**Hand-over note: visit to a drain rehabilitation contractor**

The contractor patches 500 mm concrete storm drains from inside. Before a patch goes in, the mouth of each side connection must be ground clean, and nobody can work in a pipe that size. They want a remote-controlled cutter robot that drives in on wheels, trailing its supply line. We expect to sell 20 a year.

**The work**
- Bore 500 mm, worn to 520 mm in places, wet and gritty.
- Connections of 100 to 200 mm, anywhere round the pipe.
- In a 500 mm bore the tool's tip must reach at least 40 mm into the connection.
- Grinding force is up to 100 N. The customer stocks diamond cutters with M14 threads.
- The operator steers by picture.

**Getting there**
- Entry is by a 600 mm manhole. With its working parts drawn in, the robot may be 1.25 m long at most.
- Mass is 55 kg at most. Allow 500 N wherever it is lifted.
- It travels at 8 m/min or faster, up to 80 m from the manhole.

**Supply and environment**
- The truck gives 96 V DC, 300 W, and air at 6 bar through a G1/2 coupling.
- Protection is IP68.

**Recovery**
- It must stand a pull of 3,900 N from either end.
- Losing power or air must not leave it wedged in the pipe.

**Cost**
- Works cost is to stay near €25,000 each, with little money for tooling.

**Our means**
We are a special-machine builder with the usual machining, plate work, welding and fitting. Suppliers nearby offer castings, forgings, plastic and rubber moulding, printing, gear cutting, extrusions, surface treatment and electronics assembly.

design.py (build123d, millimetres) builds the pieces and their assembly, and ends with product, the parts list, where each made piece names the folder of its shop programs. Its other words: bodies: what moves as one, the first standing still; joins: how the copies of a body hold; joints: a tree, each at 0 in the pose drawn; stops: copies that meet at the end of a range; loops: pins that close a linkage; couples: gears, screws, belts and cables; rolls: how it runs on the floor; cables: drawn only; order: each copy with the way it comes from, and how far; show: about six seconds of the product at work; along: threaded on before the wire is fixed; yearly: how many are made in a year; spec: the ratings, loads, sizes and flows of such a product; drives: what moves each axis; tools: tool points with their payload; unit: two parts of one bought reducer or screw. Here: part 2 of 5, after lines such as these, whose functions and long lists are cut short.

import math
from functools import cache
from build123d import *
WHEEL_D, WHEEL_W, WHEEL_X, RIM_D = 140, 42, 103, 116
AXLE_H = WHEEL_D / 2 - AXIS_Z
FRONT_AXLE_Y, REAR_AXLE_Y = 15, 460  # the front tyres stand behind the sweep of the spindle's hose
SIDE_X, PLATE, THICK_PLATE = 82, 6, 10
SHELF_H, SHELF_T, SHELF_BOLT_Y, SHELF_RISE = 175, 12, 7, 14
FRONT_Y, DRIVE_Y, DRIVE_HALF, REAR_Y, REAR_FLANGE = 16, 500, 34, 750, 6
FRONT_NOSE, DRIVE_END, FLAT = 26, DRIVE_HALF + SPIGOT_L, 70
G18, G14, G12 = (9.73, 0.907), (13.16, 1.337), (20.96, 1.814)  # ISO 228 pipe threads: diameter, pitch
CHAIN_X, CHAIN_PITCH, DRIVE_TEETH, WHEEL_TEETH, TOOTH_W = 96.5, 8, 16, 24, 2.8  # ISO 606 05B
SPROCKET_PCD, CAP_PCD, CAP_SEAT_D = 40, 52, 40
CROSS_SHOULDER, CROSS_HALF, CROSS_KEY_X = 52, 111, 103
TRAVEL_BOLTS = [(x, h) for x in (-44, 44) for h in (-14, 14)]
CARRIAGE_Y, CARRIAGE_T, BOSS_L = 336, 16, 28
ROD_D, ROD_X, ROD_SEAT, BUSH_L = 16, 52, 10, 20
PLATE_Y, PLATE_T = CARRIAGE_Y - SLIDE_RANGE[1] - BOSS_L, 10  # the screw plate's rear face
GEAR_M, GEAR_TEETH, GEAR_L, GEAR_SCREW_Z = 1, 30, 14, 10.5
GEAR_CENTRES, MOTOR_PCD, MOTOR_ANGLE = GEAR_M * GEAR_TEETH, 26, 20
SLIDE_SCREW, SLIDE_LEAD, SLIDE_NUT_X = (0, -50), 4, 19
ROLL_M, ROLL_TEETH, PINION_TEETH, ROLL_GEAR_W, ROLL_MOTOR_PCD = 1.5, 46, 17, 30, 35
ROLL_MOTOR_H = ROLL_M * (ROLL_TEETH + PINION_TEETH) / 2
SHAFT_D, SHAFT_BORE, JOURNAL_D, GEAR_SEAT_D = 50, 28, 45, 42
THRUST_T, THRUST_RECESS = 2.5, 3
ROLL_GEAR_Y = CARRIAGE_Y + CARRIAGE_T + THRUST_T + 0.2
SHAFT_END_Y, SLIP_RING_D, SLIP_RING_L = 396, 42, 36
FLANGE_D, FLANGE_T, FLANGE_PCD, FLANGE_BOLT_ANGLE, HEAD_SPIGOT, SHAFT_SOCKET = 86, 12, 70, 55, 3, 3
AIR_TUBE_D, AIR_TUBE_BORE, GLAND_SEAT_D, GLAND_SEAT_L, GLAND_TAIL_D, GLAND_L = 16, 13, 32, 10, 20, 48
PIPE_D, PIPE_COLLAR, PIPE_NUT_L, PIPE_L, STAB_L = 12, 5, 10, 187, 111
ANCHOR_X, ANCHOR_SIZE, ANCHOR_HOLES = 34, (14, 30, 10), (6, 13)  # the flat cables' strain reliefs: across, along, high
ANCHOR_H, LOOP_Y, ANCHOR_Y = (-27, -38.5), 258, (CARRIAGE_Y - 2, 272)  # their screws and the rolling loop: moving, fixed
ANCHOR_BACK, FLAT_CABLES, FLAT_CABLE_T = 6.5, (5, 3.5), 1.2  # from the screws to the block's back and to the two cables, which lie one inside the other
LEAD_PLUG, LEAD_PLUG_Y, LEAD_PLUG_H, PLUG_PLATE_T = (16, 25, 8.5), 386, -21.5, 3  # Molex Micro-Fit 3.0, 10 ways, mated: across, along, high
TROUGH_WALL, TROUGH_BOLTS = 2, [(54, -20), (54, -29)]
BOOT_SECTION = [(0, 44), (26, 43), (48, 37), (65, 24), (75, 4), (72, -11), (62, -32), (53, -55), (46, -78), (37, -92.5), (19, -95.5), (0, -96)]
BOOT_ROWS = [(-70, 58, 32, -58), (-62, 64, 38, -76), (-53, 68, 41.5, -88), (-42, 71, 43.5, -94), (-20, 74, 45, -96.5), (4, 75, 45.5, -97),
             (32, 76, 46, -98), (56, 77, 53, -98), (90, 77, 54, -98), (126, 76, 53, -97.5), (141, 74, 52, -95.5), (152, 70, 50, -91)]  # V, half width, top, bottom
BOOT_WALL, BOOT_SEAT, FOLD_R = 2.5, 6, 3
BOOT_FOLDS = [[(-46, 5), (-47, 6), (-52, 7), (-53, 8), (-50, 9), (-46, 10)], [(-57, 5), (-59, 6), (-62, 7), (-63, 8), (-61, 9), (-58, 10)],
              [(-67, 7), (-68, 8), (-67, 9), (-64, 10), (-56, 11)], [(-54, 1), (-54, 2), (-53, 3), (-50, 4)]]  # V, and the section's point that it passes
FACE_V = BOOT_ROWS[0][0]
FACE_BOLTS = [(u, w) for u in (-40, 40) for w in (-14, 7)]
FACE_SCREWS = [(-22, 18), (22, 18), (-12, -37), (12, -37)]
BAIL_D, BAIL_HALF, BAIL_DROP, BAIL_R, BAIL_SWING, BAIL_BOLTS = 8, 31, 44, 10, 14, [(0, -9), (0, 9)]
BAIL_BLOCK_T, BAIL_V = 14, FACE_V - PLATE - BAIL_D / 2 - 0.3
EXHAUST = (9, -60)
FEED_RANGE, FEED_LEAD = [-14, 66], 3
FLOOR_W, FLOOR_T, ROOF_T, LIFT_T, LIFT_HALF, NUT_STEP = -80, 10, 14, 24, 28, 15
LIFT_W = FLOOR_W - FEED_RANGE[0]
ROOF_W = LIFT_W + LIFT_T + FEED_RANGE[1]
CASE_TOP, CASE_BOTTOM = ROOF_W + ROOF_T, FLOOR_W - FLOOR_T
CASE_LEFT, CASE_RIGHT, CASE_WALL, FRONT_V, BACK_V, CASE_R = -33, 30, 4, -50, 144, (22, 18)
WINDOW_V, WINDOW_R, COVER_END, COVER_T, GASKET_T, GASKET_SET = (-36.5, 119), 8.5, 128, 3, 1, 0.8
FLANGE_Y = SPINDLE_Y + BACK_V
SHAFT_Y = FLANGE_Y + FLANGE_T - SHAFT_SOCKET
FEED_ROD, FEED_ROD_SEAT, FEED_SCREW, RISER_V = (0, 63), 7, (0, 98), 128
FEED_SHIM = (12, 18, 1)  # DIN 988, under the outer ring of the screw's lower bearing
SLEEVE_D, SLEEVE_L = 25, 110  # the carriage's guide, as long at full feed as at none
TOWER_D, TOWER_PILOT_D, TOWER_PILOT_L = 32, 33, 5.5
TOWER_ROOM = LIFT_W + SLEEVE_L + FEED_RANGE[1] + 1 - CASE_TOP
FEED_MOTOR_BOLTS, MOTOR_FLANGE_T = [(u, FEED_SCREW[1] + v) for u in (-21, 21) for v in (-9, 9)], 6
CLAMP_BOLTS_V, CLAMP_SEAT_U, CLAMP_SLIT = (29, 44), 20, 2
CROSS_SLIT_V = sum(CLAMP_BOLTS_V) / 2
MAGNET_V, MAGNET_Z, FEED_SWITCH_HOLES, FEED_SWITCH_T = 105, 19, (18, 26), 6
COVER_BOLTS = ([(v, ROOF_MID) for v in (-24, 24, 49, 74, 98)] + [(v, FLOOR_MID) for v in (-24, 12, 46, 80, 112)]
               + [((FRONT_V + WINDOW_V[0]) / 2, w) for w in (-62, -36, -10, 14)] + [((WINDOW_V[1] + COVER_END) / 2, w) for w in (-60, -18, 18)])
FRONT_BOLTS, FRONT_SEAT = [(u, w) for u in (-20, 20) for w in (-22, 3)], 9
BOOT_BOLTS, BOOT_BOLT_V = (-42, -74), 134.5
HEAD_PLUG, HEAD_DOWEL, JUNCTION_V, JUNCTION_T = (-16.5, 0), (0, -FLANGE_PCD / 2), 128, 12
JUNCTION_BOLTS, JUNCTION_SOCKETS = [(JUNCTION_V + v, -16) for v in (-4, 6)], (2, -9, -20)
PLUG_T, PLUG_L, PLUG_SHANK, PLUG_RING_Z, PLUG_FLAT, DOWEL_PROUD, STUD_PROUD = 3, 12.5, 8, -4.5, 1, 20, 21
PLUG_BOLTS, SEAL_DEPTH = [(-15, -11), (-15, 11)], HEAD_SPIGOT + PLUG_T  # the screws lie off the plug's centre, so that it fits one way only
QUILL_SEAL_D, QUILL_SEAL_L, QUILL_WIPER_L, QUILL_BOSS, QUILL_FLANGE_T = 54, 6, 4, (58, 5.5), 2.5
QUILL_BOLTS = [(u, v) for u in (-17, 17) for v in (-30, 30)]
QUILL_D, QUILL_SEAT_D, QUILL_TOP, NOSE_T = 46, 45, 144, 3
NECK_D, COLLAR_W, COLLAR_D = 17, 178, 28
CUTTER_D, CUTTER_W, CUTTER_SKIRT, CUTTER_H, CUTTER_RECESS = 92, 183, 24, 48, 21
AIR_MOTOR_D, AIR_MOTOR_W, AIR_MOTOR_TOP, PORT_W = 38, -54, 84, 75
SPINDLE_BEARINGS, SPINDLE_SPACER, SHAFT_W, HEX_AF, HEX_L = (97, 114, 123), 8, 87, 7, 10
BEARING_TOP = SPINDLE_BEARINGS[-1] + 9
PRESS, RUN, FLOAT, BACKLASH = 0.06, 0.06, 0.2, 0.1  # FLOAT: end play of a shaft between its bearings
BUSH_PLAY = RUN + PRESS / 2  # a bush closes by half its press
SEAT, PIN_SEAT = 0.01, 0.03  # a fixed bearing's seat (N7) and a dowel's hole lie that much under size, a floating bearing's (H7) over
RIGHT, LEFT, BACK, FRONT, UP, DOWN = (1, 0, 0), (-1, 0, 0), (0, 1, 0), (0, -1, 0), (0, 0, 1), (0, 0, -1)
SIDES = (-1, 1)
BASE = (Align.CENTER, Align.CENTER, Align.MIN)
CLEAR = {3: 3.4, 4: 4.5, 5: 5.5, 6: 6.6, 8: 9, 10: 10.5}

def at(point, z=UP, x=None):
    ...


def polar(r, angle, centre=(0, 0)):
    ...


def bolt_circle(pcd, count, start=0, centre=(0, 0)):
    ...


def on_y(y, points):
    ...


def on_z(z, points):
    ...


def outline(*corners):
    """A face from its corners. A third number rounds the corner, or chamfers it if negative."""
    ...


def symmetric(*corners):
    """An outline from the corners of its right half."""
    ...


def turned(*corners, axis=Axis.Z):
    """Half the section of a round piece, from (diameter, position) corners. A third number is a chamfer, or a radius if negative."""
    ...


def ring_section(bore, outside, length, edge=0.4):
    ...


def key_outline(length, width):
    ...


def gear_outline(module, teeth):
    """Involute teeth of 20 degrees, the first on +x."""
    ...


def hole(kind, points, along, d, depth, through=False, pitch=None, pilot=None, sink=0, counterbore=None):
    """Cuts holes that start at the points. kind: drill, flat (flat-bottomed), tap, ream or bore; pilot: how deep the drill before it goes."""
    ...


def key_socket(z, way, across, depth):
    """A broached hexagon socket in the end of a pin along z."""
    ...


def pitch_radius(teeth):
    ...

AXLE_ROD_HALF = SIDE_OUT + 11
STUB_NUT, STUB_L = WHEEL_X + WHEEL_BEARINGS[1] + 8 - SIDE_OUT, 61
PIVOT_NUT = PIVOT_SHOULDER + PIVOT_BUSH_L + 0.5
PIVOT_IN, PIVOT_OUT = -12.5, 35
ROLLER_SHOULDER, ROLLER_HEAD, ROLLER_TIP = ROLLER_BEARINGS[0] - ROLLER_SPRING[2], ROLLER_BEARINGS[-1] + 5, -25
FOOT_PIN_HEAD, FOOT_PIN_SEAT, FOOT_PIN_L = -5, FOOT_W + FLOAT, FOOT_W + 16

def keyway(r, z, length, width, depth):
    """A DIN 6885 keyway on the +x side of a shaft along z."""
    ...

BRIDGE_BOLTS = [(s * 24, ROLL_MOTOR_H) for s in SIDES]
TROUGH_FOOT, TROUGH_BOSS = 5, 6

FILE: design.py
def make_cable_trough():
    """The flat cables' rolling loop lies down in it; its foot stands beside the slide's gears."""
    inner, outer, floor = ANCHOR_X, ANCHOR_X + ANCHOR_SIZE[0], ANCHOR_H[1] - ANCHOR_BACK
    start, anchor, wall = GEAR_L + 2, ANCHOR_Y[1] - PLATE_Y, TROUGH_WALL
    with BuildPart() as part:
        with BuildSketch(Plane.XZ.offset(-start)):
            add(outline((inner - wall, floor - wall, 1), (outer + wall, floor - wall, 1), (outer + wall, -34), (outer, -34), (outer, floor), (inner, floor),
                        (inner, ANCHOR_H[1] + 2), (inner - wall, ANCHOR_H[1] + 2)))
        extrude(amount=anchor + ANCHOR_SIZE[1] - start, dir=BACK)
        with BuildSketch(Plane.YZ.offset(outer - 1)):
            add(outline((0, -16), (TROUGH_FOOT, -16), (start + 6, -34), (start + 6, floor - 1), (0, floor - 1)))
        extrude(amount=wall + 1)
        with BuildSketch(Plane.XZ):
            add(outline((outer, -16), (58, -16, 3), (58, -33, 2), (outer, floor)))
        extrude(amount=TROUGH_FOOT, dir=BACK)
        with BuildSketch(Plane.YZ.offset(inner)):
            add(outline((anchor, floor - wall), (anchor + 20, floor - wall), (anchor + 20, ANCHOR_H[1] + 3, 1), (anchor, ANCHOR_H[1] + 3, 1)))
        extrude(amount=-TROUGH_BOSS)
        with Locations((outer, anchor + 10, ANCHOR_H[1] + 6)):  # room for the anchor's screws
            Box(2 * wall + 1, 20, 20, mode=Mode.SUBTRACT)
        hole("drill", on_y(0, TROUGH_BOLTS), BACK, CLEAR[3], TROUGH_FOOT, through=True)
        hole("drill", [(inner, anchor + y, ANCHOR_H[1]) for y in ANCHOR_HOLES], LEFT, 2.3, TROUGH_BOSS, through=True)
    return part.part


def make_plug_plate():
    """Lies under the moving anchor's screws, and carries the plugs of roll motor and slip ring behind the carriage."""
    start, knee, end = CARRIAGE_Y - 1, LEAD_PLUG_Y - 4, LEAD_PLUG_Y + LEAD_PLUG[1] / 2
    low, high = (LEAD_PLUG_H + s * LEAD_PLUG[2] for s in SIDES)
    with BuildPart() as part:
        with BuildSketch():
            add(outline((start, ANCHOR_H[0] - 5, 2), (knee - 12, ANCHOR_H[0] - 5, 6), (knee, low, 6), (end, low, 2), (end, high, 2), (knee, high, 6),
                        (knee - 12, ANCHOR_H[0] + 5, 6), (start, ANCHOR_H[0] + 5, 2)))
            with Locations(*[(ANCHOR_Y[0] + y, ANCHOR_H[0]) for y in ANCHOR_HOLES]):
                Circle(CLEAR[3] / 2, mode=Mode.SUBTRACT)
        extrude(amount=PLUG_PLATE_T)
    return part.part


def make_guide_bush():
    with BuildPart() as part:
        revolve(ring_section(ROD_D + BUSH_PLAY, 20 + PRESS, BUSH_L), Axis.Z)
    return part.part


def make_roll_bush():
    with BuildPart() as part:
        revolve(turned((JOURNAL_D + BUSH_PLAY, -THRUST_T, 0.4), (57, -THRUST_T, 0.3), (57, 0), (51 + PRESS, 0), (51 + PRESS, 6.2, 0.5), (JOURNAL_D + BUSH_PLAY, 6.2, 0.4)), Axis.Z)
    return part.part


SHAFT_L, SHAFT_SHOULDER = SHAFT_END_Y - SHAFT_Y, CARRIAGE_Y + THRUST_RECESS - THRUST_T - SHAFT_Y
SHAFT_GEAR = ROLL_GEAR_Y - SHAFT_Y
SHAFT_THREAD, SHAFT_MOUTH_D, SHAFT_MOUTH_L = SHAFT_GEAR + ROLL_GEAR_W - 0.5, 42, 100  # the mouth holds the slack of the head's lead
ROLL_KEY_Z, ROLL_KEY, ROLL_KEY_DEPTH = SHAFT_GEAR + 14.7, (28, 12, 8), 5  # DIN 6885 A: length, width, height


def make_roll_shaft():
    """Its track is ground and hard-chromed for the rod seal, which goes on over the taper at the shoulder."""
    with BuildPart() as part:
        revolve(turned((SHAFT_MOUTH_D, 0, 0.4), (SHAFT_D, 0, 0.4), (SHAFT_D, SHAFT_SHOULDER - 3), (SHAFT_D - 2, SHAFT_SHOULDER), (JOURNAL_D, SHAFT_SHOULDER),
                       (JOURNAL_D, SHAFT_GEAR, 0.3), (GEAR_SEAT_D - RUN, SHAFT_GEAR), (GEAR_SEAT_D - RUN, SHAFT_THREAD, 0.3), (37.8, SHAFT_THREAD),
                       (37.8, SHAFT_THREAD + 2.5), (40, SHAFT_THREAD + 2.5), (40, SHAFT_L, 1.1), (GLAND_SEAT_D, SHAFT_L, 0.5), (GLAND_SEAT_D, SHAFT_L - GLAND_SEAT_L),
                       (SHAFT_BORE, SHAFT_L - GLAND_SEAT_L, 0.5), (SHAFT_BORE, SHAFT_MOUTH_L, 1), (SHAFT_MOUTH_D, SHAFT_MOUTH_L)), Axis.Z)
        keyway(GEAR_SEAT_D / 2, ROLL_KEY_Z, *ROLL_KEY[:2], ROLL_KEY_DEPTH)
    return part.part


FLANGE_BOLTS = [polar(FLANGE_PCD / 2, a + s * FLANGE_BOLT_ANGLE) for a in (0, 180) for s in SIDES]
TUBE_SEAT_Y, TUBE_RING_Y = -1, 4


def make_roll_flange():
    seat, floor = AIR_TUBE_D + 0.15, FLANGE_T - SHAFT_SOCKET
    with BuildPart() as part:  # head flange: 50 spigot, a dowel, and four M8 studs on a 70 circle
        revolve(turned((12, -SEAL_DEPTH), (17.6, -SEAL_DEPTH, 0.3), (17.6, -HEAD_SPIGOT), (SHAFT_D - 0.03, -HEAD_SPIGOT, 0.4), (SHAFT_D - 0.03, 0),
                       (FLANGE_D, 0, 0.5), (FLANGE_D, FLANGE_T, 1), (SHAFT_D + 0.1, FLANGE_T),
                       (SHAFT_D + 0.1, floor), (seat, floor, 1.5), (seat, TUBE_RING_Y + 1), (18.4, TUBE_RING_Y + 1), (18.4, TUBE_RING_Y - 1), (seat, TUBE_RING_Y - 1),
                       (seat, TUBE_SEAT_Y), (12, TUBE_SEAT_Y), axis=Axis.Y), Axis.Y)
        hole("drill", on_y(0, FLANGE_BOLTS), BACK, CLEAR[8], FLANGE_T, through=True)
        hole("ream", on_y(0, [HEAD_DOWEL]), BACK, 5 - PIN_SEAT, 8)
        hole("drill", on_y(-HEAD_SPIGOT, [HEAD_PLUG]), BACK, 8, HEAD_SPIGOT + floor, through=True)
        hole("ream", on_y(-HEAD_SPIGOT, [HEAD_PLUG]), BACK, 10, PLUG_SHANK + 0.5)
        hole("tap", on_y(-HEAD_SPIGOT, PLUG_BOLTS), BACK, 3, 6.5)
    return part.part


def spur_gear(teeth, width, bore, key, key_top):
    with BuildPart() as part:
        extrude(gear_outline(ROLL_M, teeth), width)
        revolve(turned((0, 0), (bore + 0.8, 0), (bore, 0.4), (bore, width - 0.4), (bore + 0.8, width), (0, width)), Axis.Z, mode=Mode.SUBTRACT)
        Box(key_top, key, width, align=(Align.MIN, Align.CENTER, Align.MIN), mode=Mode.SUBTRACT)
    return part.part


ROLL_KEYWAY, PINION_KEYWAY, PINION_BORE, PINION_W = (ROLL_KEY[1], 24.3), (4, 7.8), 12, ROLL_GEAR_W + 2
PINION_Z = ROLL_GEAR_Y - CARRIAGE_Y - 1


def make_roll_gear():
    return spur_gear(ROLL_TEETH, ROLL_GEAR_W, GEAR_SEAT_D, *ROLL_KEYWAY)


def make_roll_pinion():
    return spur_gear(PINION_TEETH, PINION_W, PINION_BORE, *PINION_KEYWAY)


BRIDGE_LEG, BRIDGE_T = PINION_W + 2, 10


def make_pinion_bridge():
    """Carries the far end of the roll motor's shaft, and keeps the pinion on it."""
    with BuildPart() as part:
        with BuildSketch(Plane.XZ):
            with Locations((0, ROLL_MOTOR_H)):
                RectangleRounded(62, 22, 6)
        extrude(amount=BRIDGE_LEG + BRIDGE_T, dir=BACK)
        Box(34, 2 * BRIDGE_LEG, 140, mode=Mode.SUBTRACT)
        hole("ream", [(0, BRIDGE_LEG, ROLL_MOTOR_H)], BACK, 16, BRIDGE_T, through=True)
        hole("drill", on_y(0, BRIDGE_BOLTS), BACK, CLEAR[6], BRIDGE_LEG + BRIDGE_T, through=True)
    return part.part


def make_pinion_bush():
    with BuildPart() as part:
        revolve(ring_section(PINION_BORE + BUSH_PLAY, 16 + PRESS, BRIDGE_T, 0.3), Axis.Z)
    return part.part


GEAR_FACE = (1, 7)


def make_screw_gear():
    with BuildPart() as part:
        extrude(Plane.XY.offset(GEAR_FACE[0]) * gear_outline(GEAR_M, GEAR_TEETH), GEAR_FACE[1] - GEAR_FACE[0])
        revolve(turned((0, 0), (11, 0), (11, 2), (18, 2), (18, GEAR_L, 0.4), (0, GEAR_L)), Axis.Z)
        hole("ream", [(0, 0, GEAR_L)], DOWN, 8, GEAR_L, through=True)
        hole("tap", [(9, 0, GEAR_SCREW_Z)], LEFT, 4, 6, through=True)
    return part.part


GLAND_Y, GLAND_SOCKET, GLAND_RING_Z, LEAD_R = SHAFT_END_Y - GLAND_SEAT_L, 12, GLAND_L - 5.5, 11.5
NOTCH, NOTCH_D, SLIP_LUG = (0, -14), 10, 3
AIR_TUBE_Y = FLANGE_Y + TUBE_SEAT_Y + 0.5
AIR_TUBE_L = GLAND_Y + GLAND_SOCKET - AIR_TUBE_Y


def make_air_tube():
    """Carried at both ends: in the flange's O-ring, and by the gland in the shaft's tail."""
    with BuildPart() as part:
        revolve(turned((AIR_TUBE_BORE, 0), (AIR_TUBE_D - 1.2, 0), (AIR_TUBE_D, 2), (AIR_TUBE_D, AIR_TUBE_L, 0.4), (AIR_TUBE_BORE, AIR_TUBE_L)), Axis.Z)
    return part.part


def pipe_groove(bore, z):
    """Corners of the groove for a pipe's O-ring, from above."""
    return [(bore, z + 1.4), (15.3, z + 1.4), (15.3, z - 1.4), (bore, z - 1.4)]


def make_air_gland():
    """Its tail carries the slip ring; the head's lead passes in the notch."""
    bore = PIPE_D + 0.3
    with BuildPart() as part:
        revolve(turned((AIR_TUBE_D + 0.1, 0, 0.5), (GLAND_SEAT_D + 0.04, 0, 0.6), (GLAND_SEAT_D + 0.04, GLAND_SEAT_L, 0.4), (GLAND_TAIL_D - RUN, GLAND_SEAT_L),
                       (GLAND_TAIL_D - RUN, GLAND_L, 0.6), (bore, GLAND_L, 1.5), *pipe_groove(bore, GLAND_RING_Z), (bore, GLAND_SOCKET), (AIR_TUBE_D + 0.1, GLAND_SOCKET)), Axis.Z)
        hole("flat", on_z(0, [NOTCH]), UP, NOTCH_D, GLAND_SEAT_L + 0.5)
    return part.part


PIPE_NUT_HEAD, PIPE_RING_Z = 4, -4.5


def make_pipe_nut():
    """Holds a pipe by its collar and lets it tilt in the O-ring, so that its tip follows the bore that it enters."""
    bore = PIPE_D + 0.2
    with BuildPart() as part:
        revolve(turned((bore, -PIPE_NUT_L, 0.6), (20, -PIPE_NUT_L, 0.7), (20, -2), (18.6, -2), (18.6, 0), (25, 0, 0.3), (25, PIPE_NUT_HEAD, 0.5), (bore, PIPE_NUT_HEAD, 0.3),
                       *pipe_groove(bore, PIPE_RING_Z)), Axis.Z)
        hole("drill", on_z(PIPE_NUT_HEAD, bolt_circle(18.5, 2)), DOWN, 3, 2.5)  # for a pin spanner
    return part.part


def air_pipe(length):
    """Its collar lies behind a pipe nut; its tapered tip enters an O-ring."""
    with BuildPart() as part:
        revolve(turned((9, 0), (14, 0, 0.3), (14, PIPE_COLLAR), (PIPE_D, PIPE_COLLAR), (PIPE_D, length - 2), (10.6, length), (9, length)), Axis.Z)
    return part.part


def make_feed_pipe():
    return air_pipe(PIPE_L)


def make_stab_pipe():
    return air_pipe(STAB_L)


# ======== Head

def boot_row(v):
    """Half width, top and bottom of the boot at v, on a curve through the rows that never overshoots them."""
    k = min(max(sum(v >= row[0] for row in BOOT_ROWS) - 1, 0), len(BOOT_ROWS) - 2)
    rate = lambda j, i: (BOOT_ROWS[j + 1][i] - BOOT_ROWS[j][i]) / (BOOT_ROWS[j + 1][0] - BOOT_ROWS[j][0])

    def slope(j, i):
        a, b = rate(max(j - 1, 0), i), rate(min(j, len(BOOT_ROWS) - 2), i)
        return 2 * a * b / (a + b) if a * b > 0 else 0

    first, last = BOOT_ROWS[k], BOOT_ROWS[k + 1]
    span = last[0] - first[0]
    t = (v - first[0]) / span
    return [(1 + 2 * t) * (1 - t) ** 2 * first[i] + t * t * (3 - 2 * t) * last[i] + span * t * (1 - t) * ((1 - t) * slope(k, i) - t * slope(k + 1, i)) for i in (1, 2, 3)]


def boot_points(v, wall=0):
    """The right half of the boot's section at v, wall inside its skin."""
    half, top, bottom = (size - math.copysign(wall * math.hypot(1, b - a), size) for size, a, b in zip(boot_row(v), boot_row(v - 0.5), boot_row(v + 0.5)))
    wide = max(u for u, w in BOOT_SECTION)
    return [Vector(u * half / wide, v, w * (top / BOOT_SECTION[0][1] if w > 0 else bottom / BOOT_SECTION[-1][1])) for u, w in BOOT_SECTION]


@cache
def boot_body(wall=0):
    start, end, sections = BOOT_ROWS[0][0] + wall, BOOT_ROWS[-1][0] - wall, []
    for k in range(25):
        t = k / 24
        right = boot_points(start + (end - start) * (t - 0.09 * math.sin(2 * math.pi * t)), wall)
        points = right + [Vector(-p.X, p.Y, p.Z) for p in right[-2:0:-1]]
        sections.append(Wire([Edge.make_spline(points, periodic=True, parameters=list(range(len(points) + 1)))]))
    return Solid.make_loft(sections)


def boot_half(s):
    wall = CASE_RIGHT if s > 0 else CASE_LEFT
    bosses = [at((wall, BOOT_BOLT_V, w), (s, 0, 0)) * Solid.revolve(turned((0, 0), (9, 0), (9, BOOT_SEAT - 1.5), (12, BOOT_SEAT - 1.5), (12, 40), (0, 40)), 360, Axis.Z) for w in BOOT_BOLTS]
    with BuildPart() as part:
        add(boot_body())
        for fold in BOOT_FOLDS:
            points = [boot_points(v, 0 if 0 < k < len(fold) - 1 else FOLD_R)[i] for k, (v, i) in enumerate(fold)]
            path = Edge.make_spline([Vector(s * p.X, p.Y + 0.6, p.Z) for p in points])
            sweep(Face(Wire.make_circle(FOLD_R, Plane(path @ 0, z_dir=path % 0))), path)
        add(boot_body(BOOT_WALL) - bosses, mode=Mode.SUBTRACT)
        split(bisect_by=Plane((s * 0.1, 0, 0), z_dir=(s, 0, 0)))
        hole("drill", [(wall + s * 40, BOOT_BOLT_V, w) for w in BOOT_BOLTS], (-s, 0, 0), CLEAR[4], 40, through=True, counterbore=(8.4, 40 - BOOT_SEAT))
        mine = lambda points: [p for p in points if s * p[0] >= 0]
        hole("drill", on_y(FACE_V, mine(FACE_BOLTS)), BACK, CLEAR[8], BOOT_WALL, through=True)
        hole("drill", on_y(FACE_V, mine(FACE_SCREWS + BAIL_BOLTS)), BACK, CLEAR[5], BOOT_WALL, through=True)
        hole("drill", [(0, 0, 60)], DOWN, QUILL_BOSS[0] + 1, 30, through=True)
        with BuildSketch(Plane.XY.offset(CASE_TOP)):  # the tower and the feed motor stand out behind the quill
            SlotCenterPoint((0, (FEED_ROD[1] + FEED_SCREW[1]) / 2), FEED_SCREW, TOWER_D + 1.5)
        extrude(amount=22, mode=Mode.SUBTRACT)
        hole("drill", [(0, RISER_V, 60)], DOWN, 18, 20, through=True)
        hole("drill", [(0, BOOT_ROWS[-1][0], 0)], FRONT, FLANGE_D + 2, 12, through=True)
        hole("drill", [(0, 0, -110)], UP, 16, 20, through=True)  # drain, under the exhaust valve
        with BuildSketch(Plane.XZ.offset(-FACE_V)):  # vent slot
            with Locations((s * 61, -3)):
                SlotOverall(16, 3.5)
        extrude(amount=40, dir=BACK, mode=Mode.SUBTRACT)
        if s > 0:
            with Locations(at((EXHAUST[0], FACE_V - 0.5, EXHAUST[1]), BACK)):
                Cylinder(7, 14, align=BASE)
            hole("drill", [(EXHAUST[0], FACE_V - 0.5, EXHAUST[1])], BACK, 8.3, 16, through=True)
    return part.part


def make_left_boot():
    return boot_half(-1)


def make_right_boot():
    return boot_half(1)


def make_face_plate():
    with BuildPart() as part:
        with BuildSketch():
            add(symmetric((26, 27, 14), (51, 16, 14), (51, -21, 14), (17, -47, 14)))
            with Locations(*FACE_BOLTS):
                Circle(CLEAR[8] / 2, mode=Mode.SUBTRACT)
        extrude(amount=PLATE)
        hole("drill", on_z(PLATE, FACE_SCREWS + BAIL_BOLTS), DOWN, CLEAR[5], PLATE, through=True)
    return part.part


def make_bail():
    """A welded triangle ring, as sold for rigging: closed all round, for the 3.9 kN tow."""
    with BuildPart() as part:
        with BuildLine() as path:
            FilletPolyline((BAIL_HALF, 0), (0, -BAIL_DROP), (-BAIL_HALF, 0), radius=BAIL_R, close=True)
        with BuildSketch(Plane(path.line @ 0, z_dir=path.line % 0)):
            Circle(BAIL_D / 2)
        sweep(path=path.line)
    return part.part


def make_bail_block():
    with BuildPart() as part:
        with BuildSketch():
            RectangleRounded(24, 30, 4)
        extrude(amount=BAIL_BLOCK_T)
        Box(30, BAIL_D + 0.4, BAIL_D + 0.5, align=BASE, mode=Mode.SUBTRACT)
        hole("drill", on_z(0, BAIL_BOLTS), UP, CLEAR[5], BAIL_BLOCK_T, through=True)
    return part.part


FRONT_T = FRONT_V - FACE_V - BOOT_WALL


def make_head_front():
    with BuildPart() as part:
        with BuildSketch(Plane.XZ):
            add(symmetric((25, 24, 10), (47, 13, 10), (47, -19, 10), (16, -44, 10)))
        extrude(amount=FRONT_T)
        hole("tap", on_y(-FRONT_T, FACE_BOLTS), BACK, 8, FRONT_T, through=True)
        hole("tap", on_y(-FRONT_T, FACE_SCREWS + BAIL_BOLTS), BACK, 5, FRONT_T, through=True)
        hole("drill", on_y(-FRONT_T, FRONT_BOLTS), BACK, CLEAR[5], FRONT_T, through=True, counterbore=(10, FRONT_T - FRONT_SEAT))
    return part.part


QUILL_BUSH_L = ROOF_T - QUILL_SEAL_L
FEED_SWITCHES_W = [LIFT_W + end + MAGNET_Z for end in FEED_RANGE]


def case_outline(end, corner):
    return outline((FRONT_V, CASE_BOTTOM, CASE_R[0]), (end, CASE_BOTTOM, corner), (end, CASE_TOP, 3), (FRONT_V, CASE_TOP, CASE_R[1]))


def case_window():
    return outline((WINDOW_V[0], FLOOR_W, WINDOW_R), (WINDOW_V[1], FLOOR_W, WINDOW_R), (WINDOW_V[1], ROOF_W, WINDOW_R), (WINDOW_V[0], ROOF_W, WINDOW_R))


def make_feed_case():
    """Shuts the screw and the guide in with their grease; the spindle's exhaust keeps it above the pressure of the water outside."""
    left = lambda points: [(CASE_LEFT, v, w) for v, w in points]
    with BuildPart() as part:
        extrude(Plane.YZ.offset(CASE_LEFT) * case_outline(BACK_V, 10), CASE_RIGHT - CASE_LEFT, dir=RIGHT)
        extrude(Plane.YZ.offset(CASE_LEFT + CASE_WALL) * case_window(), CASE_RIGHT - CASE_LEFT, dir=RIGHT, mode=Mode.SUBTRACT)
        hole("tap", [(CASE_RIGHT, v, w) for v, w in COVER_BOLTS], LEFT, 3, 7)
        hole("tap", on_y(FRONT_V, FRONT_BOLTS), BACK, 5, 8.5, pilot=10)
        for s, u in zip(SIDES, (CASE_LEFT, CASE_RIGHT)):
            hole("tap", [(u, BOOT_BOLT_V, w) for w in BOOT_BOLTS], (-s, 0, 0), 4, 8)
        # Roof and floor: quill, guide rod, screw, and the exhaust under the quill
        hole("bore", [(0, 0, CASE_TOP)], DOWN, QUILL_SEAL_D, QUILL_SEAL_L)
        hole("tap", on_z(CASE_TOP, QUILL_BOLTS), DOWN, 3, 9)
        hole("bore", [(0, 0, ROOF_W + QUILL_BUSH_L)], DOWN, 52, QUILL_BUSH_L, through=True)
        hole("tap", on_z(CASE_TOP, [FEED_ROD]), DOWN, TOWER_D, ROOF_T, through=True, pitch=1)
        hole("bore", on_z(CASE_TOP, [FEED_ROD]), DOWN, TOWER_PILOT_D, TOWER_PILOT_L)
        hole("bore", on_z(FLOOR_W, [FEED_ROD]), DOWN, ROD_D + 0.02, FEED_ROD_SEAT - 0.5, pilot=FEED_ROD_SEAT, sink=ROD_D + 0.6)
        hole("bore", on_z(CASE_TOP, [FEED_SCREW]), DOWN, 22 + SEAT, ROOF_T, through=True)
        hole("bore", on_z(FLOOR_W, [FEED_SCREW]), DOWN, 19 - SEAT, 6.3, pilot=6 + FEED_SHIM[2], sink=19.6)
        hole("tap", on_z(CASE_TOP, FEED_MOTOR_BOLTS), DOWN, 4, 7.5)
        hole("tap", [(0, 0, CASE_BOTTOM)], UP, G12[0], FLOOR_T, through=True, pitch=G12[1])
        # Rear wall: the flange's register, the air's way up to the hose, and the plug's way into the junction's stem
        hole("bore", [(0, BACK_V, 0)], FRONT, SHAFT_D + 0.02, SEAL_DEPTH + 0.1)
        hole("tap", on_y(BACK_V, FLANGE_BOLTS), FRONT, 8, 16, pilot=19)
        hole("ream", on_y(BACK_V, [HEAD_DOWEL]), FRONT, 5.02, DOWEL_PROUD + 1)
        hole("drill", [(0, BACK_V, 0)], FRONT, 11, BACK_V - RISER_V, counterbore=(16, SEAL_DEPTH + 1.15))
        hole("tap", [(0, RISER_V, CASE_TOP)], DOWN, G14[0], 11.5, pitch=G14[1], pilot=CASE_TOP + 4)
        hole("drill", on_y(BACK_V, [HEAD_PLUG]), FRONT, 10.2, SEAL_DEPTH + 8, through=True, counterbore=(14, SEAL_DEPTH + 1.15))
        hole("bore", left([(JUNCTION_V, 0)]), RIGHT, 14, 23.5)
        hole("tap", left(JUNCTION_BOLTS), RIGHT, 3, 9)
        hole("tap", left([(MAGNET_V + v, w) for v in FEED_SWITCH_HOLES for w in FEED_SWITCHES_W]), RIGHT, 3, 7)
    return part.part


def make_case_cover():
    with BuildPart() as part:
        extrude(case_outline(COVER_END, 6), COVER_T)
        hole("drill", on_z(COVER_T, COVER_BOLTS), DOWN, CLEAR[3], COVER_T, through=True, sink=6.8)
    return part.part


def make_case_gasket():
    with BuildPart() as part:
        with BuildSketch():
            add(case_outline(COVER_END, 6))
            add(case_window(), mode=Mode.SUBTRACT)
            with Locations(*COVER_BOLTS):
                Circle(CLEAR[3] / 2, mode=Mode.SUBTRACT)
        extrude(amount=GASKET_T)
    return part.part


def make_quill_bush():
    with BuildPart() as part:
        revolve(ring_section(QUILL_D + BUSH_PLAY, 52 + PRESS, QUILL_BUSH_L), Axis.Z)
    return part.part


def make_quill_retainer():
    """Holds the wiper under its lip, and the rod seal in the roof."""
    (u, v), (boss, high) = QUILL_BOLTS[-1], QUILL_BOSS
    with BuildPart() as part:
        extrude(symmetric((u + 4, v + 5, 5), (CASE_RIGHT, 8, 10), (CASE_RIGHT, -8, 10), (u + 4, -v - 5, 5)), QUILL_FLANGE_T)
        Cylinder(boss / 2, high, align=BASE)
        hole("bore", [(0, 0, high)], DOWN, QUILL_D + 2, high, through=True)
        hole("bore", [(0, 0, 0)], UP, QUILL_SEAL_D, QUILL_WIPER_L)
        hole("drill", on_z(QUILL_FLANGE_T, QUILL_BOLTS), DOWN, CLEAR[3], QUILL_FLANGE_T, through=True, sink=6.8)
    return part.part

def make_feed_carriage(slit=True):
    """Two slit collars, a screw across each, clamp the quill and the guide sleeve once both have found their bores."""
    rear = WINDOW_V[1] - WINDOW_R
    with BuildPart() as part:
        with BuildSketch():
            add(symmetric((LIFT_HALF, -LIFT_HALF, LIFT_HALF - 1), (LIFT_HALF, rear, 1)))
            Circle(QUILL_SEAT_D / 2, mode=Mode.SUBTRACT)
            with Locations(FEED_ROD):
                Circle(SLEEVE_D / 2, mode=Mode.SUBTRACT)
            if slit:
                Rectangle(CLAMP_SLIT, FEED_ROD[1], align=(Align.CENTER, Align.MIN), mode=Mode.SUBTRACT)
                with Locations((0, CROSS_SLIT_V)):
                    Rectangle(LIFT_HALF + 1, CLAMP_SLIT, align=(Align.MIN, Align.CENTER), mode=Mode.SUBTRACT)
        extrude(amount=LIFT_T)
        with BuildSketch(Plane.XY.offset(NUT_STEP)):
            add(outline((-16, FEED_SCREW[1] - 16, 6), (LIFT_HALF + 5, FEED_SCREW[1] - 16), (LIFT_HALF + 5, rear + 5), (-16, rear + 5)))
        extrude(amount=LIFT_T, mode=Mode.SUBTRACT)
        hole("tap", on_z(NUT_STEP, [FEED_SCREW]), DOWN, 18, NUT_STEP, through=True, pitch=1)
        hole("drill", [(LIFT_HALF, v, LIFT_T / 2) for v in CLAMP_BOLTS_V], LEFT, CLEAR[6], LIFT_HALF - CLAMP_SLIT / 2, through=True, counterbore=(11, LIFT_HALF - CLAMP_SEAT_U))
        hole("tap", [(-LIFT_HALF, v, LIFT_T / 2) for v in CLAMP_BOLTS_V], RIGHT, 6, LIFT_HALF - CLAMP_SLIT / 2, through=True)
        hole("flat", [(-LIFT_HALF, MAGNET_V, MAGNET_Z)], RIGHT, 6.1, 3)
    return part.part


def make_guide_sleeve():
    with BuildPart() as part:
        seat = lambda z: [(20, z(0), 0.4), (20, z(BUSH_L)), (19, z(BUSH_L))]
        revolve(turned((SLEEVE_D, 0, 0.6), (SLEEVE_D, SLEEVE_L, 0.6), *seat(lambda far: SLEEVE_L - far), *seat(lambda far: far)[::-1]), Axis.Z)
    return part.part


TOWER_SEAT, TOWER_RING_Z, TOWER_COLLAR = 10, 1 - TOWER_PILOT_L + 0.5, 4
TOWER_H = TOWER_ROOM + TOWER_SEAT + 8


def make_guide_tower():
    """Holds the guide rod's outer end, and covers the sleeve as it rises through the roof."""
    pilot, bore = TOWER_PILOT_D - 0.03, SLEEVE_D + 1.5
    with BuildPart() as part:
        revolve(turned((bore, 0.5 - ROOF_T, 0.4), (TOWER_D, 0.5 - ROOF_T, 0.7), (TOWER_D, -TOWER_PILOT_L), (30.6, -TOWER_PILOT_L), (30.6, TOWER_RING_Z + 1), (pilot, TOWER_RING_Z + 1, 0.2),
                       (pilot, 0), (37, 0), (37, TOWER_COLLAR, 0.5), (TOWER_D, TOWER_COLLAR), (TOWER_D, TOWER_H, 1.5), (0, TOWER_H), (0, TOWER_ROOM), (bore, TOWER_ROOM)), Axis.Z)
        hole("ream", [(0, 0, TOWER_ROOM)], UP, ROD_D + 0.02, TOWER_SEAT, sink=ROD_D + 3)
        hole("drill", on_z(TOWER_H, bolt_circle(23, 2)), DOWN, 4, 4)  # for a pin spanner
    return part.part


# ======== Spindle

PLUG_THREAD, NOSE_THREAD, NOSE_GAP = 9, 9, 0.5  # the gap lets the cap clamp the bearings
NOSE_GLAND, NOSE_RING_W = 2.5, QUILL_TOP - 1.4  # the cap's O-ring lies on its neck, outside the thread


def make_spindle_housing():
    """The quill: ground and hard-chromed for its rod seal."""
    plug, nose = LIFT_W + PLUG_THREAD, QUILL_TOP - NOSE_THREAD
    with BuildPart() as part:
        revolve(turned((40, LIFT_W), (QUILL_SEAT_D, LIFT_W, 0.6), (QUILL_SEAT_D, LIFT_W + LIFT_T), (QUILL_D, LIFT_W + LIFT_T, 0.2), (QUILL_D, QUILL_TOP, 0.3),
                       (37, QUILL_TOP, 0.4), (37, QUILL_TOP - NOSE_GLAND), (36, QUILL_TOP - NOSE_GLAND),
                       (36, nose), (36.4, nose), (36.4, nose - 2), (32, nose - 2, 0.5), (32, SPINDLE_BEARINGS[0]), (27, SPINDLE_BEARINGS[0]),
                       (27, AIR_MOTOR_TOP), (AIR_MOTOR_D + 0.1, AIR_MOTOR_TOP), (AIR_MOTOR_D + 0.1, plug + 2), (40.4, plug + 2), (40.4, plug), (40, plug)), Axis.Z)
        hole("drill", [(0, QUILL_D / 2, PORT_W)], FRONT, 13.5, 6, through=True)
    return part.part


def make_nose_cap():
    top = QUILL_TOP + NOSE_T
    with BuildPart() as part:
        revolve(turned((25, BEARING_TOP), (31.8, BEARING_TOP, 0.3), (31.8, QUILL_TOP - NOSE_THREAD), (36, QUILL_TOP - NOSE_THREAD, 0.7), (36, QUILL_TOP - NOSE_GLAND),
                       (34.6, QUILL_TOP - NOSE_GLAND), (34.6, QUILL_TOP + NOSE_GAP), (QUILL_D, QUILL_TOP + NOSE_GAP, 0.3), (QUILL_D, top, 1), (28, top, 0.5), (28, top - 10), (25, top - 10)), Axis.Z)
        hole("drill", on_z(top, bolt_circle(40.5, 2)), DOWN, 3, NOSE_T - NOSE_GAP, through=True)  # for a pin spanner
    return part.part


def make_end_plug():
    with BuildPart() as part:
        revolve(turned((20, LIFT_W, 0.5), (40, LIFT_W, 0.7), (40, LIFT_W + PLUG_THREAD, 0.7), (37, LIFT_W + PLUG_THREAD), (37, AIR_MOTOR_W, 0.4), (20, AIR_MOTOR_W, 0.5)), Axis.Z)
        hole("drill", on_z(LIFT_W, bolt_circle(29, 2)), UP, 4, 5)
    return part.part


TOOL_TIP_W, TOOL_THREAD_W, TOMMY_W = 224, 201, 171


def make_tool_shaft():
    with BuildPart() as part:  # M14 tool thread
        revolve(turned((0, SHAFT_W), (14, SHAFT_W, 1.1), (14, SPINDLE_BEARINGS[0] - 1), (12, SPINDLE_BEARINGS[0] - 1), (12, SPINDLE_BEARINGS[0] + 1.5),
                       (15, SPINDLE_BEARINGS[0] + 1.5), (15, BEARING_TOP - 1.5), (14.4, BEARING_TOP - 1.5), (14.4, BEARING_TOP), (20, BEARING_TOP), (20, BEARING_TOP + 3),
                       (16.4, BEARING_TOP + 3), (16.4, BEARING_TOP + 4.5), (NECK_D, BEARING_TOP + 4.5), (NECK_D, COLLAR_W, 0.3),
                       (14, COLLAR_W), (14, TOOL_TIP_W, 1.4), (0, TOOL_TIP_W)), Axis.Z)
        key_socket(SHAFT_W, 1, HEX_AF, HEX_L)  # for the motor's hexagon
        hole("drill", [(NECK_D / 2, 0, TOMMY_W)], LEFT, 5, NECK_D, through=True)  # a tommy bar holds it while the tool is changed
    return part.part


def make_inner_spacer():
    with BuildPart() as part:
        revolve(ring_section(15.1, 20, SPINDLE_SPACER, 0.3), Axis.Z)
    return part.part


def make_outer_spacer():
    with BuildPart() as part:
        revolve(ring_section(27, 31.85, SPINDLE_SPACER, 0.3), Axis.Z)
    return part.part


def make_tool_collar():
    with BuildPart() as part:
        revolve(ring_section(14.1, COLLAR_D, CUTTER_W + CUTTER_RECESS - COLLAR_W, 0.3), Axis.Z)
    return part.part


def make_cutter():
    """Bought mushroom cutter; the diamond grit on its dome and skirt is drawn smooth."""
    with BuildPart() as part:
        revolve(turned((74, 0, 1), (CUTTER_D, 0, -3), (CUTTER_D, CUTTER_SKIRT + 4, -12), (50, CUTTER_H, -32), (0, CUTTER_H), (0, CUTTER_RECESS), (74, CUTTER_RECESS, -3)), Axis.Z)
        hole("tap", [(0, 0, CUTTER_RECESS)], UP, 14, CUTTER_H - CUTTER_RECESS, through=True)
    return part.part


# Threads that the lathe cuts: male, diameter, pitch, from and to along the piece's z
LATHE_THREADS = {
    "Axle rod": [(True, 8, 1.25, s * AXLE_ROD_HALF, s * (SIDE_X - 11)) for s in SIDES],
    "Stub axle": [(True, 10, 1.5, STUB_L, STUB_NUT + 0.5)],
    "Pivot pin": [(True, 10, 1.5, PIVOT_IN, -4), (True, 10, 1.5, PIVOT_OUT, PIVOT_NUT + 1.6)],
    "Roller pin": [(True, 8, 1.25, ROLLER_TIP, 2 - SHELF_T)],
    "Foot pin": [(True, 10, 1.5, FOOT_PIN_L, FOOT_PIN_SEAT + 1.6)],
    "Pillar": [(True, 6, 1, -10, -2)],
    "Roll shaft": [(True, 40, 1.5, SHAFT_L, SHAFT_THREAD + 2.5)],
    "Pipe nut": [(True, 20, 1, -PIPE_NUT_L, -2)],
    "Guide tower": [(True, TOWER_D, 1, 0.5 - ROOF_T, -TOWER_PILOT_L)],
    "Spindle housing": [(False, 40, 1, LIFT_W, LIFT_W + PLUG_THREAD), (False, 36, 1, QUILL_TOP - NOSE_GLAND, QUILL_TOP - NOSE_THREAD)],
    "Nose cap": [(True, 36, 1, QUILL_TOP - NOSE_THREAD, QUILL_TOP - NOSE_GLAND)],
    "End plug": [(True, 40, 1, LIFT_W + PLUG_THREAD, LIFT_W)],
    "Tool shaft": [(True, 14, 1.5, SHAFT_W, SPINDLE_BEARINGS[0] - 1), (True, 14, 2, TOOL_TIP_W, TOOL_THREAD_W)]}


# ======== Standard parts

FASTENERS = {
    "Tube screw": "ISO10642 M6x16", "Saddle bolt": "ISO4017 M8x20", "Saddle screw": "ISO4762 M8x40", "Frame washer": "ISO7089 M8",
    "Foot rod bolt": "ISO4017 M8x20", "Axle bolt": "ISO4017 M8x16", "Axle nut": "ISO4032 M8", "Rod screw": "ISO4762 M6x20",
    "Handle screw": "ISO4762 M6x25", "Post screw": "ISO4762 M6x16", "Wheel nut": "ISO7040 M10", "Sprocket screw": "ISO7380 M4x16",
    "Sprocket set screw": "ISO4026 M5x6", "Bearing cap screw": "ISO7380 M6x30", "Bracket screw": "ISO4762 M5x20", "Camera set screw": "ISO4026 M4x5",
    "Pivot thin nut": "ISO4035 M10", "Pivot washer": "ISO7089 M10", "Pivot nut": "ISO7040 M10", "Crank screw": "ISO4762 M8x20", "Link screw": "ISO7380 M8x10",
    "Top screw": "ISO7380 M6x35", "Shelf bolt": "ISO4017 M6x35", "Arm screw": "ISO7380 M6x30", "Arm nut": "ISO7040 M6", "Roller nut": "ISO7040 M8",
    "Foot screw": "ISO4762 M6x20", "Foot pin nut": "ISO7040 M10", "Gallery plug": "ISO4026 M12x10", "Travel screw": "ISO4762 M5x16",
    "Valve screw": "ISO4762 M5x16", "Converter screw": "ISO4762 M3x20", "Tray screw": "ISO4762 M4x10", "Board screw": "ISO4762 M3x6",
    "Pillar screw": "ISO4762 M6x20", "Motor screw": "ISO10642 M3x16", "Switch screw": "ISO4762 M3x16", "Stop set screw": "ISO4026 M6x6",
    "Roll motor screw": "ISO4762 M4x20", "Slide nut screw": "ISO4762 M5x16", "Gear set screw": "ISO4026 M4x5", "Bridge screw": "ISO4762 M6x55",
    "Flange stud": "ROD M8x35", "Head dowel": "ISO2338 5x28", "Retainer screw": "ISO10642 M4x12", "Trough screw": "ISO4762 M3x12",
    "Anchor screw": "ISO7380 M3x25", "Anchor tapping screw": "TAPPING 2.9x19", "Ring set screw": "ISO4026 M3x5", "Cover screw": "ISO10642 M3x10",
    "Front screw": "ISO4762 M5x16", "Face bolt": "ISO4762 M8x25", "Face screw": "ISO7380 M5x20", "Bail screw": "ISO4762 M5x35",
    "Boot screw": "ISO7380 M4x12", "Junction screw": "ISO4762 M3x20", "Feed motor screw": "ISO4762 M4x12", "Feed switch screw": "ISO4762 M3x12",
    "Clamp screw": "ISO4762 M6x40", "Guard screw": "ISO7380 M4x8", "Lid screw": "ISO4762 M4x30", "Quill screw": "ISO10642 M3x10", "Plug screw": "ISO10642 M3x8",
    "Flange nut": "ISO4032 M8", "Earth screw": "ISO4762 M4x8", "Foot pin washer": "ISO7089 M10", "Spindle nut": "ISO4035 M14x1.5"}
ACROSS_FLATS = {6: 10, 8: 13, 10: 16, 14: 21}
CAP_HEAD = {3: (5.5, 2.5), 4: (7, 3), 5: (8.5, 4), 6: (10, 5), 8: (13, 6)}  # diameter, key
BUTTON_HEAD = {3: (5.7, 2), 4: (7.6, 2.5), 5: (9.5, 3), 6: (10.5, 4), 8: (14, 5)}
NUT_HEIGHT = {"ISO4032": {8: 6.8}, "ISO4035": {10: 5, 14: 7}, "ISO7040": {6: 5.2, 8: 6.8, 10: 8.4}}
WASHER = {8: (8.4, 16, 1.6), 10: (10.5, 20, 2)}
BEARINGS = {"Wheel bearing": ("sealed stainless ball bearing 6001-2RS, 12x28x8", 12, 28, 8), "Cross bearing": ("BEARING 6002", 15, 32, 9),
            "Slide bearing": ("sealed ball bearing 608-2RS, 8x22x7", 8, 22, 7), "Roller bearing": ("sealed stainless ball bearing 6800-2RS, 10x19x5", 10, 19, 5),
            "Feed bearing": ("sealed stainless ball bearing 698-2RS, 8x19x6", 8, 19, 6), "Roof bearing": ("sealed stainless ball bearing 6900-2RS, 10x22x6", 10, 22, 6),
            "Lower bearing": ("sealed stainless ball bearing 6002-2RS, 15x32x9", 15, 32, 9),
            "Spindle bearing": ("stainless angular contact ball bearing 7002 C, 15x32x9", 15, 32, 9)}
SEALS = {"Shaft seal": (15, 26, 7), "Spindle seal": (NECK_D, 28, 6), "Rod seal": (SHAFT_D, 62, 7), "Rod wiper": (SHAFT_D, 62, 7),
         "Quill seal": (QUILL_D, QUILL_SEAL_D, QUILL_SEAL_L), "Quill wiper": (QUILL_D, QUILL_SEAL_D, QUILL_WIPER_L), "Spindle wiper": (NECK_D, 28, 3)}
O_RINGS = {"Body O-ring": (134, 3), "Cap O-ring": (36, 2), "Pipe O-ring": (12, 2), "Tube O-ring": (15.5, 1.5), "Air O-ring": (13, 1.5), "Plug O-ring": (11, 1.5),
           "Junction O-ring": (11.5, 1.5), "Tower O-ring": (30.5, 1.5), "Spigot O-ring": (19.5, 1.5), "Nose O-ring": (34.5, 1.5), "Motor O-ring": (35.5, 1.5),
           "Shoulder O-ring": (31, 1.5), "Shank O-ring": (7.5, 1.5)}


def hexagon(across, z0, z1, mode=Mode.ADD):
    face = outline(*[polar(across / math.sqrt(3), 60 * k) for k in range(6)])
    extrude(Plane.XY.offset(z0) * face, z1 - z0, dir=UP, mode=mode)


def steps(*lengths, bore=0):
    """Half the section of a stepped round part, from (diameter, from, to) lengths in a row."""
    corners = [corner for d, z0, z1 in lengths for corner in ((d, z0), (d, z1))]
    return turned((bore, corners[0][1]), *corners, (bore, corners[-1][1]))


@cache
def make_fastener(name):
    standard, size = FASTENERS[name].split()
    m, length = [float(v) for v in (size.lstrip("M") + "x0").split("x")[:2]]
    shank = [(0, -length), (m, -length, min(0.12 * m, 0.6))]
    with BuildPart() as part:
        if standard == "ISO4762":
            revolve(turned(*shank, (m, 0), (CAP_HEAD[m][0], 0), (CAP_HEAD[m][0], m, m / 12), (0, m)), Axis.Z)
            hexagon(CAP_HEAD[m][1], 0.45 * m, m, Mode.SUBTRACT)
        elif standard == "ISO7380":
            revolve(turned(*shank, (m, 0), (BUTTON_HEAD[m][0], 0), (BUTTON_HEAD[m][0], 0.1 * m), (1.3 * m, 0.44 * m), (0.85 * m, 0.55 * m), (0, 0.55 * m)), Axis.Z)
            hexagon(BUTTON_HEAD[m][1], 0.22 * m, m, Mode.SUBTRACT)
        elif standard == "ISO10642":
            revolve(turned(*shank, (m, -0.62 * m), (2.24 * m, 0), (0, 0)), Axis.Z)
            hexagon(BUTTON_HEAD[m][1], -0.44 * m, 0, Mode.SUBTRACT)
        elif standard == "ISO4017":
            revolve(turned(*shank, (m, 0), (0, 0)), Axis.Z)
            hexagon(ACROSS_FLATS[m], 0, {6: 4, 8: 5.3}[m])
        elif standard == "ISO4026":
            revolve(turned(*shank, (m, 0), (0, 0)), Axis.Z)
            hexagon(m / 2, -0.39 * length, 0, Mode.SUBTRACT)
        elif standard == "ROD":
            revolve(turned(*shank, (m, 0, 0.6), (0, 0)), Axis.Z)
        elif standard == "TAPPING":
            revolve(turned((0, -length), (0.6, -length), (m, 2.3 - length), (m, 0), (5.5, 0), (5.5, 2.4, 1), (0, 2.4)), Axis.Z)
        elif standard == "ISO2338":
            revolve(turned((0, 0), (m, 0, 0.4), (m, length, 0.4), (0, length)), Axis.Z)
        elif standard == "ISO7089":
            revolve(steps((WASHER[m][1], 0, WASHER[m][2]), bore=WASHER[m][0]), Axis.Z)
        else:
            across, high = ACROSS_FLATS[m], NUT_HEIGHT[standard][m]
            hexagon(across, 0, high)
            revolve(turned((m, 0), (across, 0), (1.16 * across, 0.12 * high), (1.16 * across, 0.88 * high), (across, high), (m, high)), Axis.Z, mode=Mode.INTERSECT)
            if standard == "ISO7040":
                revolve(turned((m, high), (0.94 * across, high), (0.94 * across, high + 0.3 * m, 0.1 * m), (m, high + 0.3 * m)), Axis.Z)
    return part.part


@cache
def make_bearing_ring(name, inner):
    kind, bore, outside, width = BEARINGS[name]
    split_d, ball = round(bore + 0.32 * (outside - bore), 1), min(2, width / 3)
    with BuildPart() as part:
        revolve(turned((bore, 0, 0.3), (split_d, 0), (split_d, width), (bore, width, 0.3)) if inner else
                turned((split_d + 0.2, 0), (outside, 0, 0.3), (outside, width, 0.3), (split_d + 0.2, width)), Axis.Z)
        if "ball" in kind:  # the row of balls in its raceway, drawn as one ring
            with Locations((0, 0, width / 2)):
                Torus(split_d / 2 + 0.5, ball if inner else ball + RUN, mode=Mode.ADD if inner else Mode.SUBTRACT)
    return part.part


@cache
def make_seal(name):
    bore, outside, width = SEALS[name]
    with BuildPart() as part:
        revolve(turned((bore + 3, 0), (outside, 0, 0.4), (outside, width, 0.3), (bore + 1.5, width), (bore, width - 1), (bore, width - 2)), Axis.Z)
    return part.part


@cache
def make_o_ring(name):
    bore, cord = O_RINGS[name]
    with BuildPart() as part:
        Torus((bore + cord) / 2, cord / 2)
    return part.part


@cache
def make_plain_ring(bore, outside, length):
    with BuildPart() as part:
        revolve(steps((outside, 0, length), bore=bore), Axis.Z)
    return part.part


def make_key(length, width, high):
    with BuildPart() as part:
        extrude(key_outline(length, width), high)
    return part.part


def make_guide_rod(length):
    with BuildPart() as part:
        revolve(turned((0, 0), (ROD_D, 0, 0.8), (ROD_D, length, 0.8), (0, length)), Axis.Z)
    return part.part


def make_roll_nut():
    with BuildPart() as part:  # KM8
        revolve(turned((40, 0), (50, 0), (58, 2), (58, 9), (40, 9)), Axis.Z)
        with PolarLocations(29, 4):
            Box(5, 6, 9, align=BASE, mode=Mode.SUBTRACT)
    return part.part


# ======== Bought units, but for the camera, the lamp and the boot's silencer

def sprocket_outline(teeth):
    r, step = pitch_radius(teeth), 360 / teeth
    land = step / 2 - math.degrees(3.8 / (r + 2))
    return outline(*[c for a in (step * k for k in range(teeth)) for c in (polar(r + 2, a - land), polar(r + 2, a + land), (*polar(r - 6.1, a + step / 2), 2.55))])


SPROCKET_X = CHAIN_X - TOOTH_W / 2
SPROCKET_HUB, SPROCKET_SCREW_Z = WHEEL_X - SPROCKET_X, 10


def make_drive_sprocket():
    with BuildPart() as part:
        extrude(sprocket_outline(DRIVE_TEETH), TOOTH_W)
        Cylinder(15, CROSS_HALF - SPROCKET_X, align=BASE)
        Cylinder(7.5, 20, align=BASE, mode=Mode.SUBTRACT)
        Box(9.8, 5, 20, align=(Align.MIN, Align.CENTER, Align.MIN), mode=Mode.SUBTRACT)
        hole("tap", [(-15, 0, SPROCKET_SCREW_Z)], RIGHT, 5, 9, through=True)
    return part.part


def make_wheel_sprocket():
    with BuildPart() as part:
        extrude(sprocket_outline(WHEEL_TEETH), TOOTH_W)
        revolve(steps((50, 0, SPROCKET_HUB), (27.9, SPROCKET_HUB, SPROCKET_HUB + 1.8)), Axis.Z)
        Cylinder(12, 20, align=BASE, mode=Mode.SUBTRACT)
        hole("drill", on_z(0, bolt_circle(SPROCKET_PCD, 4)), UP, CLEAR[4], SPROCKET_HUB, through=True)
    return part.part


def make_chain():
    """56 links; the rollers that lie in the sprockets are left out."""
    wheels = [(Vector(DRIVE_Y, 0), pitch_radius(DRIVE_TEETH)), (Vector(REAR_AXLE_Y, AXLE_H), pitch_radius(WHEEL_TEETH))]
    (top, small), (bottom, large) = wheels
    heading = math.degrees(math.atan2((top - bottom).Y, (top - bottom).X))
    spread = math.degrees(math.acos((large - small) / (top - bottom).length))

    def loop(out):
        a, b, c = (top + polar(small + out, heading + k * spread) for k in (-1, 0, 1))
        d, e, f = (bottom + polar(large + out, angle) for angle in (heading + spread, heading + 180, heading - spread))
        return Wire([Edge.make_three_point_arc(a, b, c), Edge.make_line(c, d), Edge.make_three_point_arc(d, e, f), Edge.make_line(f, a)])

    pins = [loop(0) @ (k / 56) for k in range(56)]
    with BuildPart() as part:
        with BuildSketch(Plane.XY.offset(TOOTH_W / 2 + 0.05)):
            add(Face(loop(2.4), [loop(-2.4)]))
            with Locations(*pins):
                Circle(3.55)
        extrude(amount=2.5)
        mirror(about=Plane.XY)
        with Locations(*[p for p in pins if all((p - centre).length > r + 4.7 for centre, r in wheels)]):
            Cylinder(2.5, TOOTH_W + 2)
    return part.part


TRAVEL_TAIL = 190


def make_travel_motor():
    with BuildPart() as part:
        Box(52, 52, 52)
        fillet(part.edges().filter_by(Axis.X), 10)
        revolve(turned((0, 20), (50, 20), (50, DRIVE_END - 5), (75.9, DRIVE_END - 5, 0.8), (75.9, DRIVE_END), (80, DRIVE_END), (80, DRIVE_END + 6), (52, DRIVE_END + 6),
                       (52, 160, 1), (48, 160), (48, TRAVEL_TAIL, 2), (0, TRAVEL_TAIL), axis=Axis.Y), Axis.Y)
        with BuildSketch(Plane.XZ.offset(-DRIVE_END)):
            RectangleRounded(100, 40, 6)
            with Locations(*TRAVEL_BOLTS):
                Circle(CLEAR[5] / 2, mode=Mode.SUBTRACT)
        extrude(amount=-6)
        Cylinder(15.05, 60, rotation=(0, 90, 0), mode=Mode.SUBTRACT)
    return part.part


def make_travel_output():
    with BuildPart() as part:
        revolve(steps((30, -26, 26), bore=18), Axis.Z)
        Box(11.8, 6, 52, align=(Align.MIN, Align.CENTER, Align.CENTER), mode=Mode.SUBTRACT)
    return part.part


SLIDE_MOTOR_L, FEED_MOTOR_L, ROLL_MOTOR_L = 104, 88, 128


def gearmotor_case(d, length, pilot, shaft, pcd, m):
    with BuildPart() as part:
        revolve(turned((0, -length), (d - 2, -length, 1), (d - 2, -0.45 * length), (d, -0.45 * length, 0.5), (d, 0, 0.5), (pilot - 0.02, 0), (pilot - 0.02, 2, 0.3),
                       (shaft + 0.1, 2), (shaft + 0.1, -10), (0, -10)), Axis.Z)
        hole("tap", on_z(0, bolt_circle(pcd, 4, 45)), DOWN, m, 11)
    return part.part


def make_slide_motor():
    return gearmotor_case(32, SLIDE_MOTOR_L, 16, 8, MOTOR_PCD, 3)


def make_slide_output():
    with BuildPart() as part:
        revolve(turned((0, -10), (8, -10), (8, PLATE_T + GEAR_L, 0.4), (0, PLATE_T + GEAR_L)), Axis.Z)
        with Locations((3.5, 0, PLATE_T + GEAR_SCREW_Z)):
            Box(2, 8, 8, align=(Align.MIN, Align.CENTER, Align.CENTER), mode=Mode.SUBTRACT)
    return part.part


SPIGOT_END, SPIGOT_RING_Z, FEED_SHAFT_L = 6 + FLOAT - ROOF_T, -4, 11.5


def make_feed_motor():
    """Its spigot seals the roof and bears on the outer ring of the screw's upper bearing."""
    with BuildPart() as part:
        with BuildSketch():
            RectangleRounded(52, 32, 6)
            with Locations(*[(u, v - FEED_SCREW[1]) for u, v in FEED_MOTOR_BOLTS]):
                Circle(CLEAR[4] / 2, mode=Mode.SUBTRACT)
        extrude(amount=MOTOR_FLANGE_T)
        revolve(turned((16, SPIGOT_END), (21.98, SPIGOT_END, 0.4), (21.98, SPIGOT_RING_Z - 1), (19.6, SPIGOT_RING_Z - 1), (19.6, SPIGOT_RING_Z + 1), (21.98, SPIGOT_RING_Z + 1),
                       (21.98, 1), (31.8, 1), (31.8, FEED_MOTOR_L, 2), (0, FEED_MOTOR_L), (0, 1), (16, 1)), Axis.Z)
        Cylinder(3.05, 10, align=BASE, mode=Mode.SUBTRACT)
    return part.part


def d_section(d, across):
    return Face(Wire.make_circle(d / 2)) - Pos(across - d / 2 + 5, 0) * Face.make_rect(10, 10)


def make_feed_output():
    with BuildPart() as part:
        Cylinder(3, 10, align=BASE)
        extrude(d_section(6, 5.5), FEED_SHAFT_L, dir=DOWN)
    return part.part


def make_roll_motor():
    return gearmotor_case(42, ROLL_MOTOR_L, 26, 14, ROLL_MOTOR_PCD, 4)


def make_roll_output():
    with BuildPart() as part:
        tip = CARRIAGE_T + BRIDGE_LEG + BRIDGE_T
        revolve(turned((0, -10), (14, -10), (14, PINION_Z), (PINION_BORE, PINION_Z), (PINION_BORE, tip, 0.6), (0, tip)), Axis.Z)
        extrude(at((3.5, 0, PINION_Z + PINION_W / 2), RIGHT, UP) * key_outline(28, PINION_KEYWAY[0]), 4)  # DIN 6885 A 4x4x28
    return part.part


SLIDE_SCREW_L, FEED_SCREW_L = DRIVE_Y - DRIVE_END - PLATE_Y, ROOF_W - FLOOR_W


def make_slide_screw():
    with BuildPart() as part:  # right-hand thread, drawn plain
        revolve(turned((0, -7), (8, -7, 0.4), (8, GEAR_L), (16, GEAR_L, 1), (16, SLIDE_SCREW_L - 4, 1), (11, SLIDE_SCREW_L - 4), (11, SLIDE_SCREW_L),
                       (8, SLIDE_SCREW_L), (8, SLIDE_SCREW_L + 7, 0.4), (0, SLIDE_SCREW_L + 7)), Axis.Z)
        with Locations((3.5, 0, GEAR_SCREW_Z)):
            Box(2, 8, 6, align=(Align.MIN, Align.CENTER, Align.CENTER), mode=Mode.SUBTRACT)
    return part.part


def make_feed_screw():
    top = FEED_SCREW_L + ROOF_T - 2
    with BuildPart() as part:  # right-hand thread, drawn plain
        revolve(turned((0, -6), (8, -6, 0.4), (8, 0), (12, 0, 0.5), (12, FEED_SCREW_L, 0.2), (10, FEED_SCREW_L), (10, top, 0.4), (0, top)), Axis.Z)
        extrude(Plane.XY.offset(top) * d_section(6.04, 5.54), FEED_SHAFT_L - 1.5, dir=DOWN, mode=Mode.SUBTRACT)
    return part.part


def make_feed_nut():
    with BuildPart() as part:
        hexagon(18.5, 0, 6)
        Cylinder(9, NUT_STEP - 2, align=(Align.CENTER, Align.CENTER, Align.MAX))
        Cylinder(6.05, 80, mode=Mode.SUBTRACT)
    return part.part


def make_slide_nut():
    with BuildPart() as part:
        with BuildSketch():
            Circle(13)
            SlotCenterToCenter(2 * SLIDE_NUT_X, 12)
            with Locations((-SLIDE_NUT_X, 0), (SLIDE_NUT_X, 0)):
                Circle(CLEAR[5] / 2, mode=Mode.SUBTRACT)
        extrude(amount=6)
        Cylinder(12.98, 26, align=(Align.CENTER, Align.CENTER, Align.MAX))
        Cylinder(8.05, 80, mode=Mode.SUBTRACT)
    return part.part
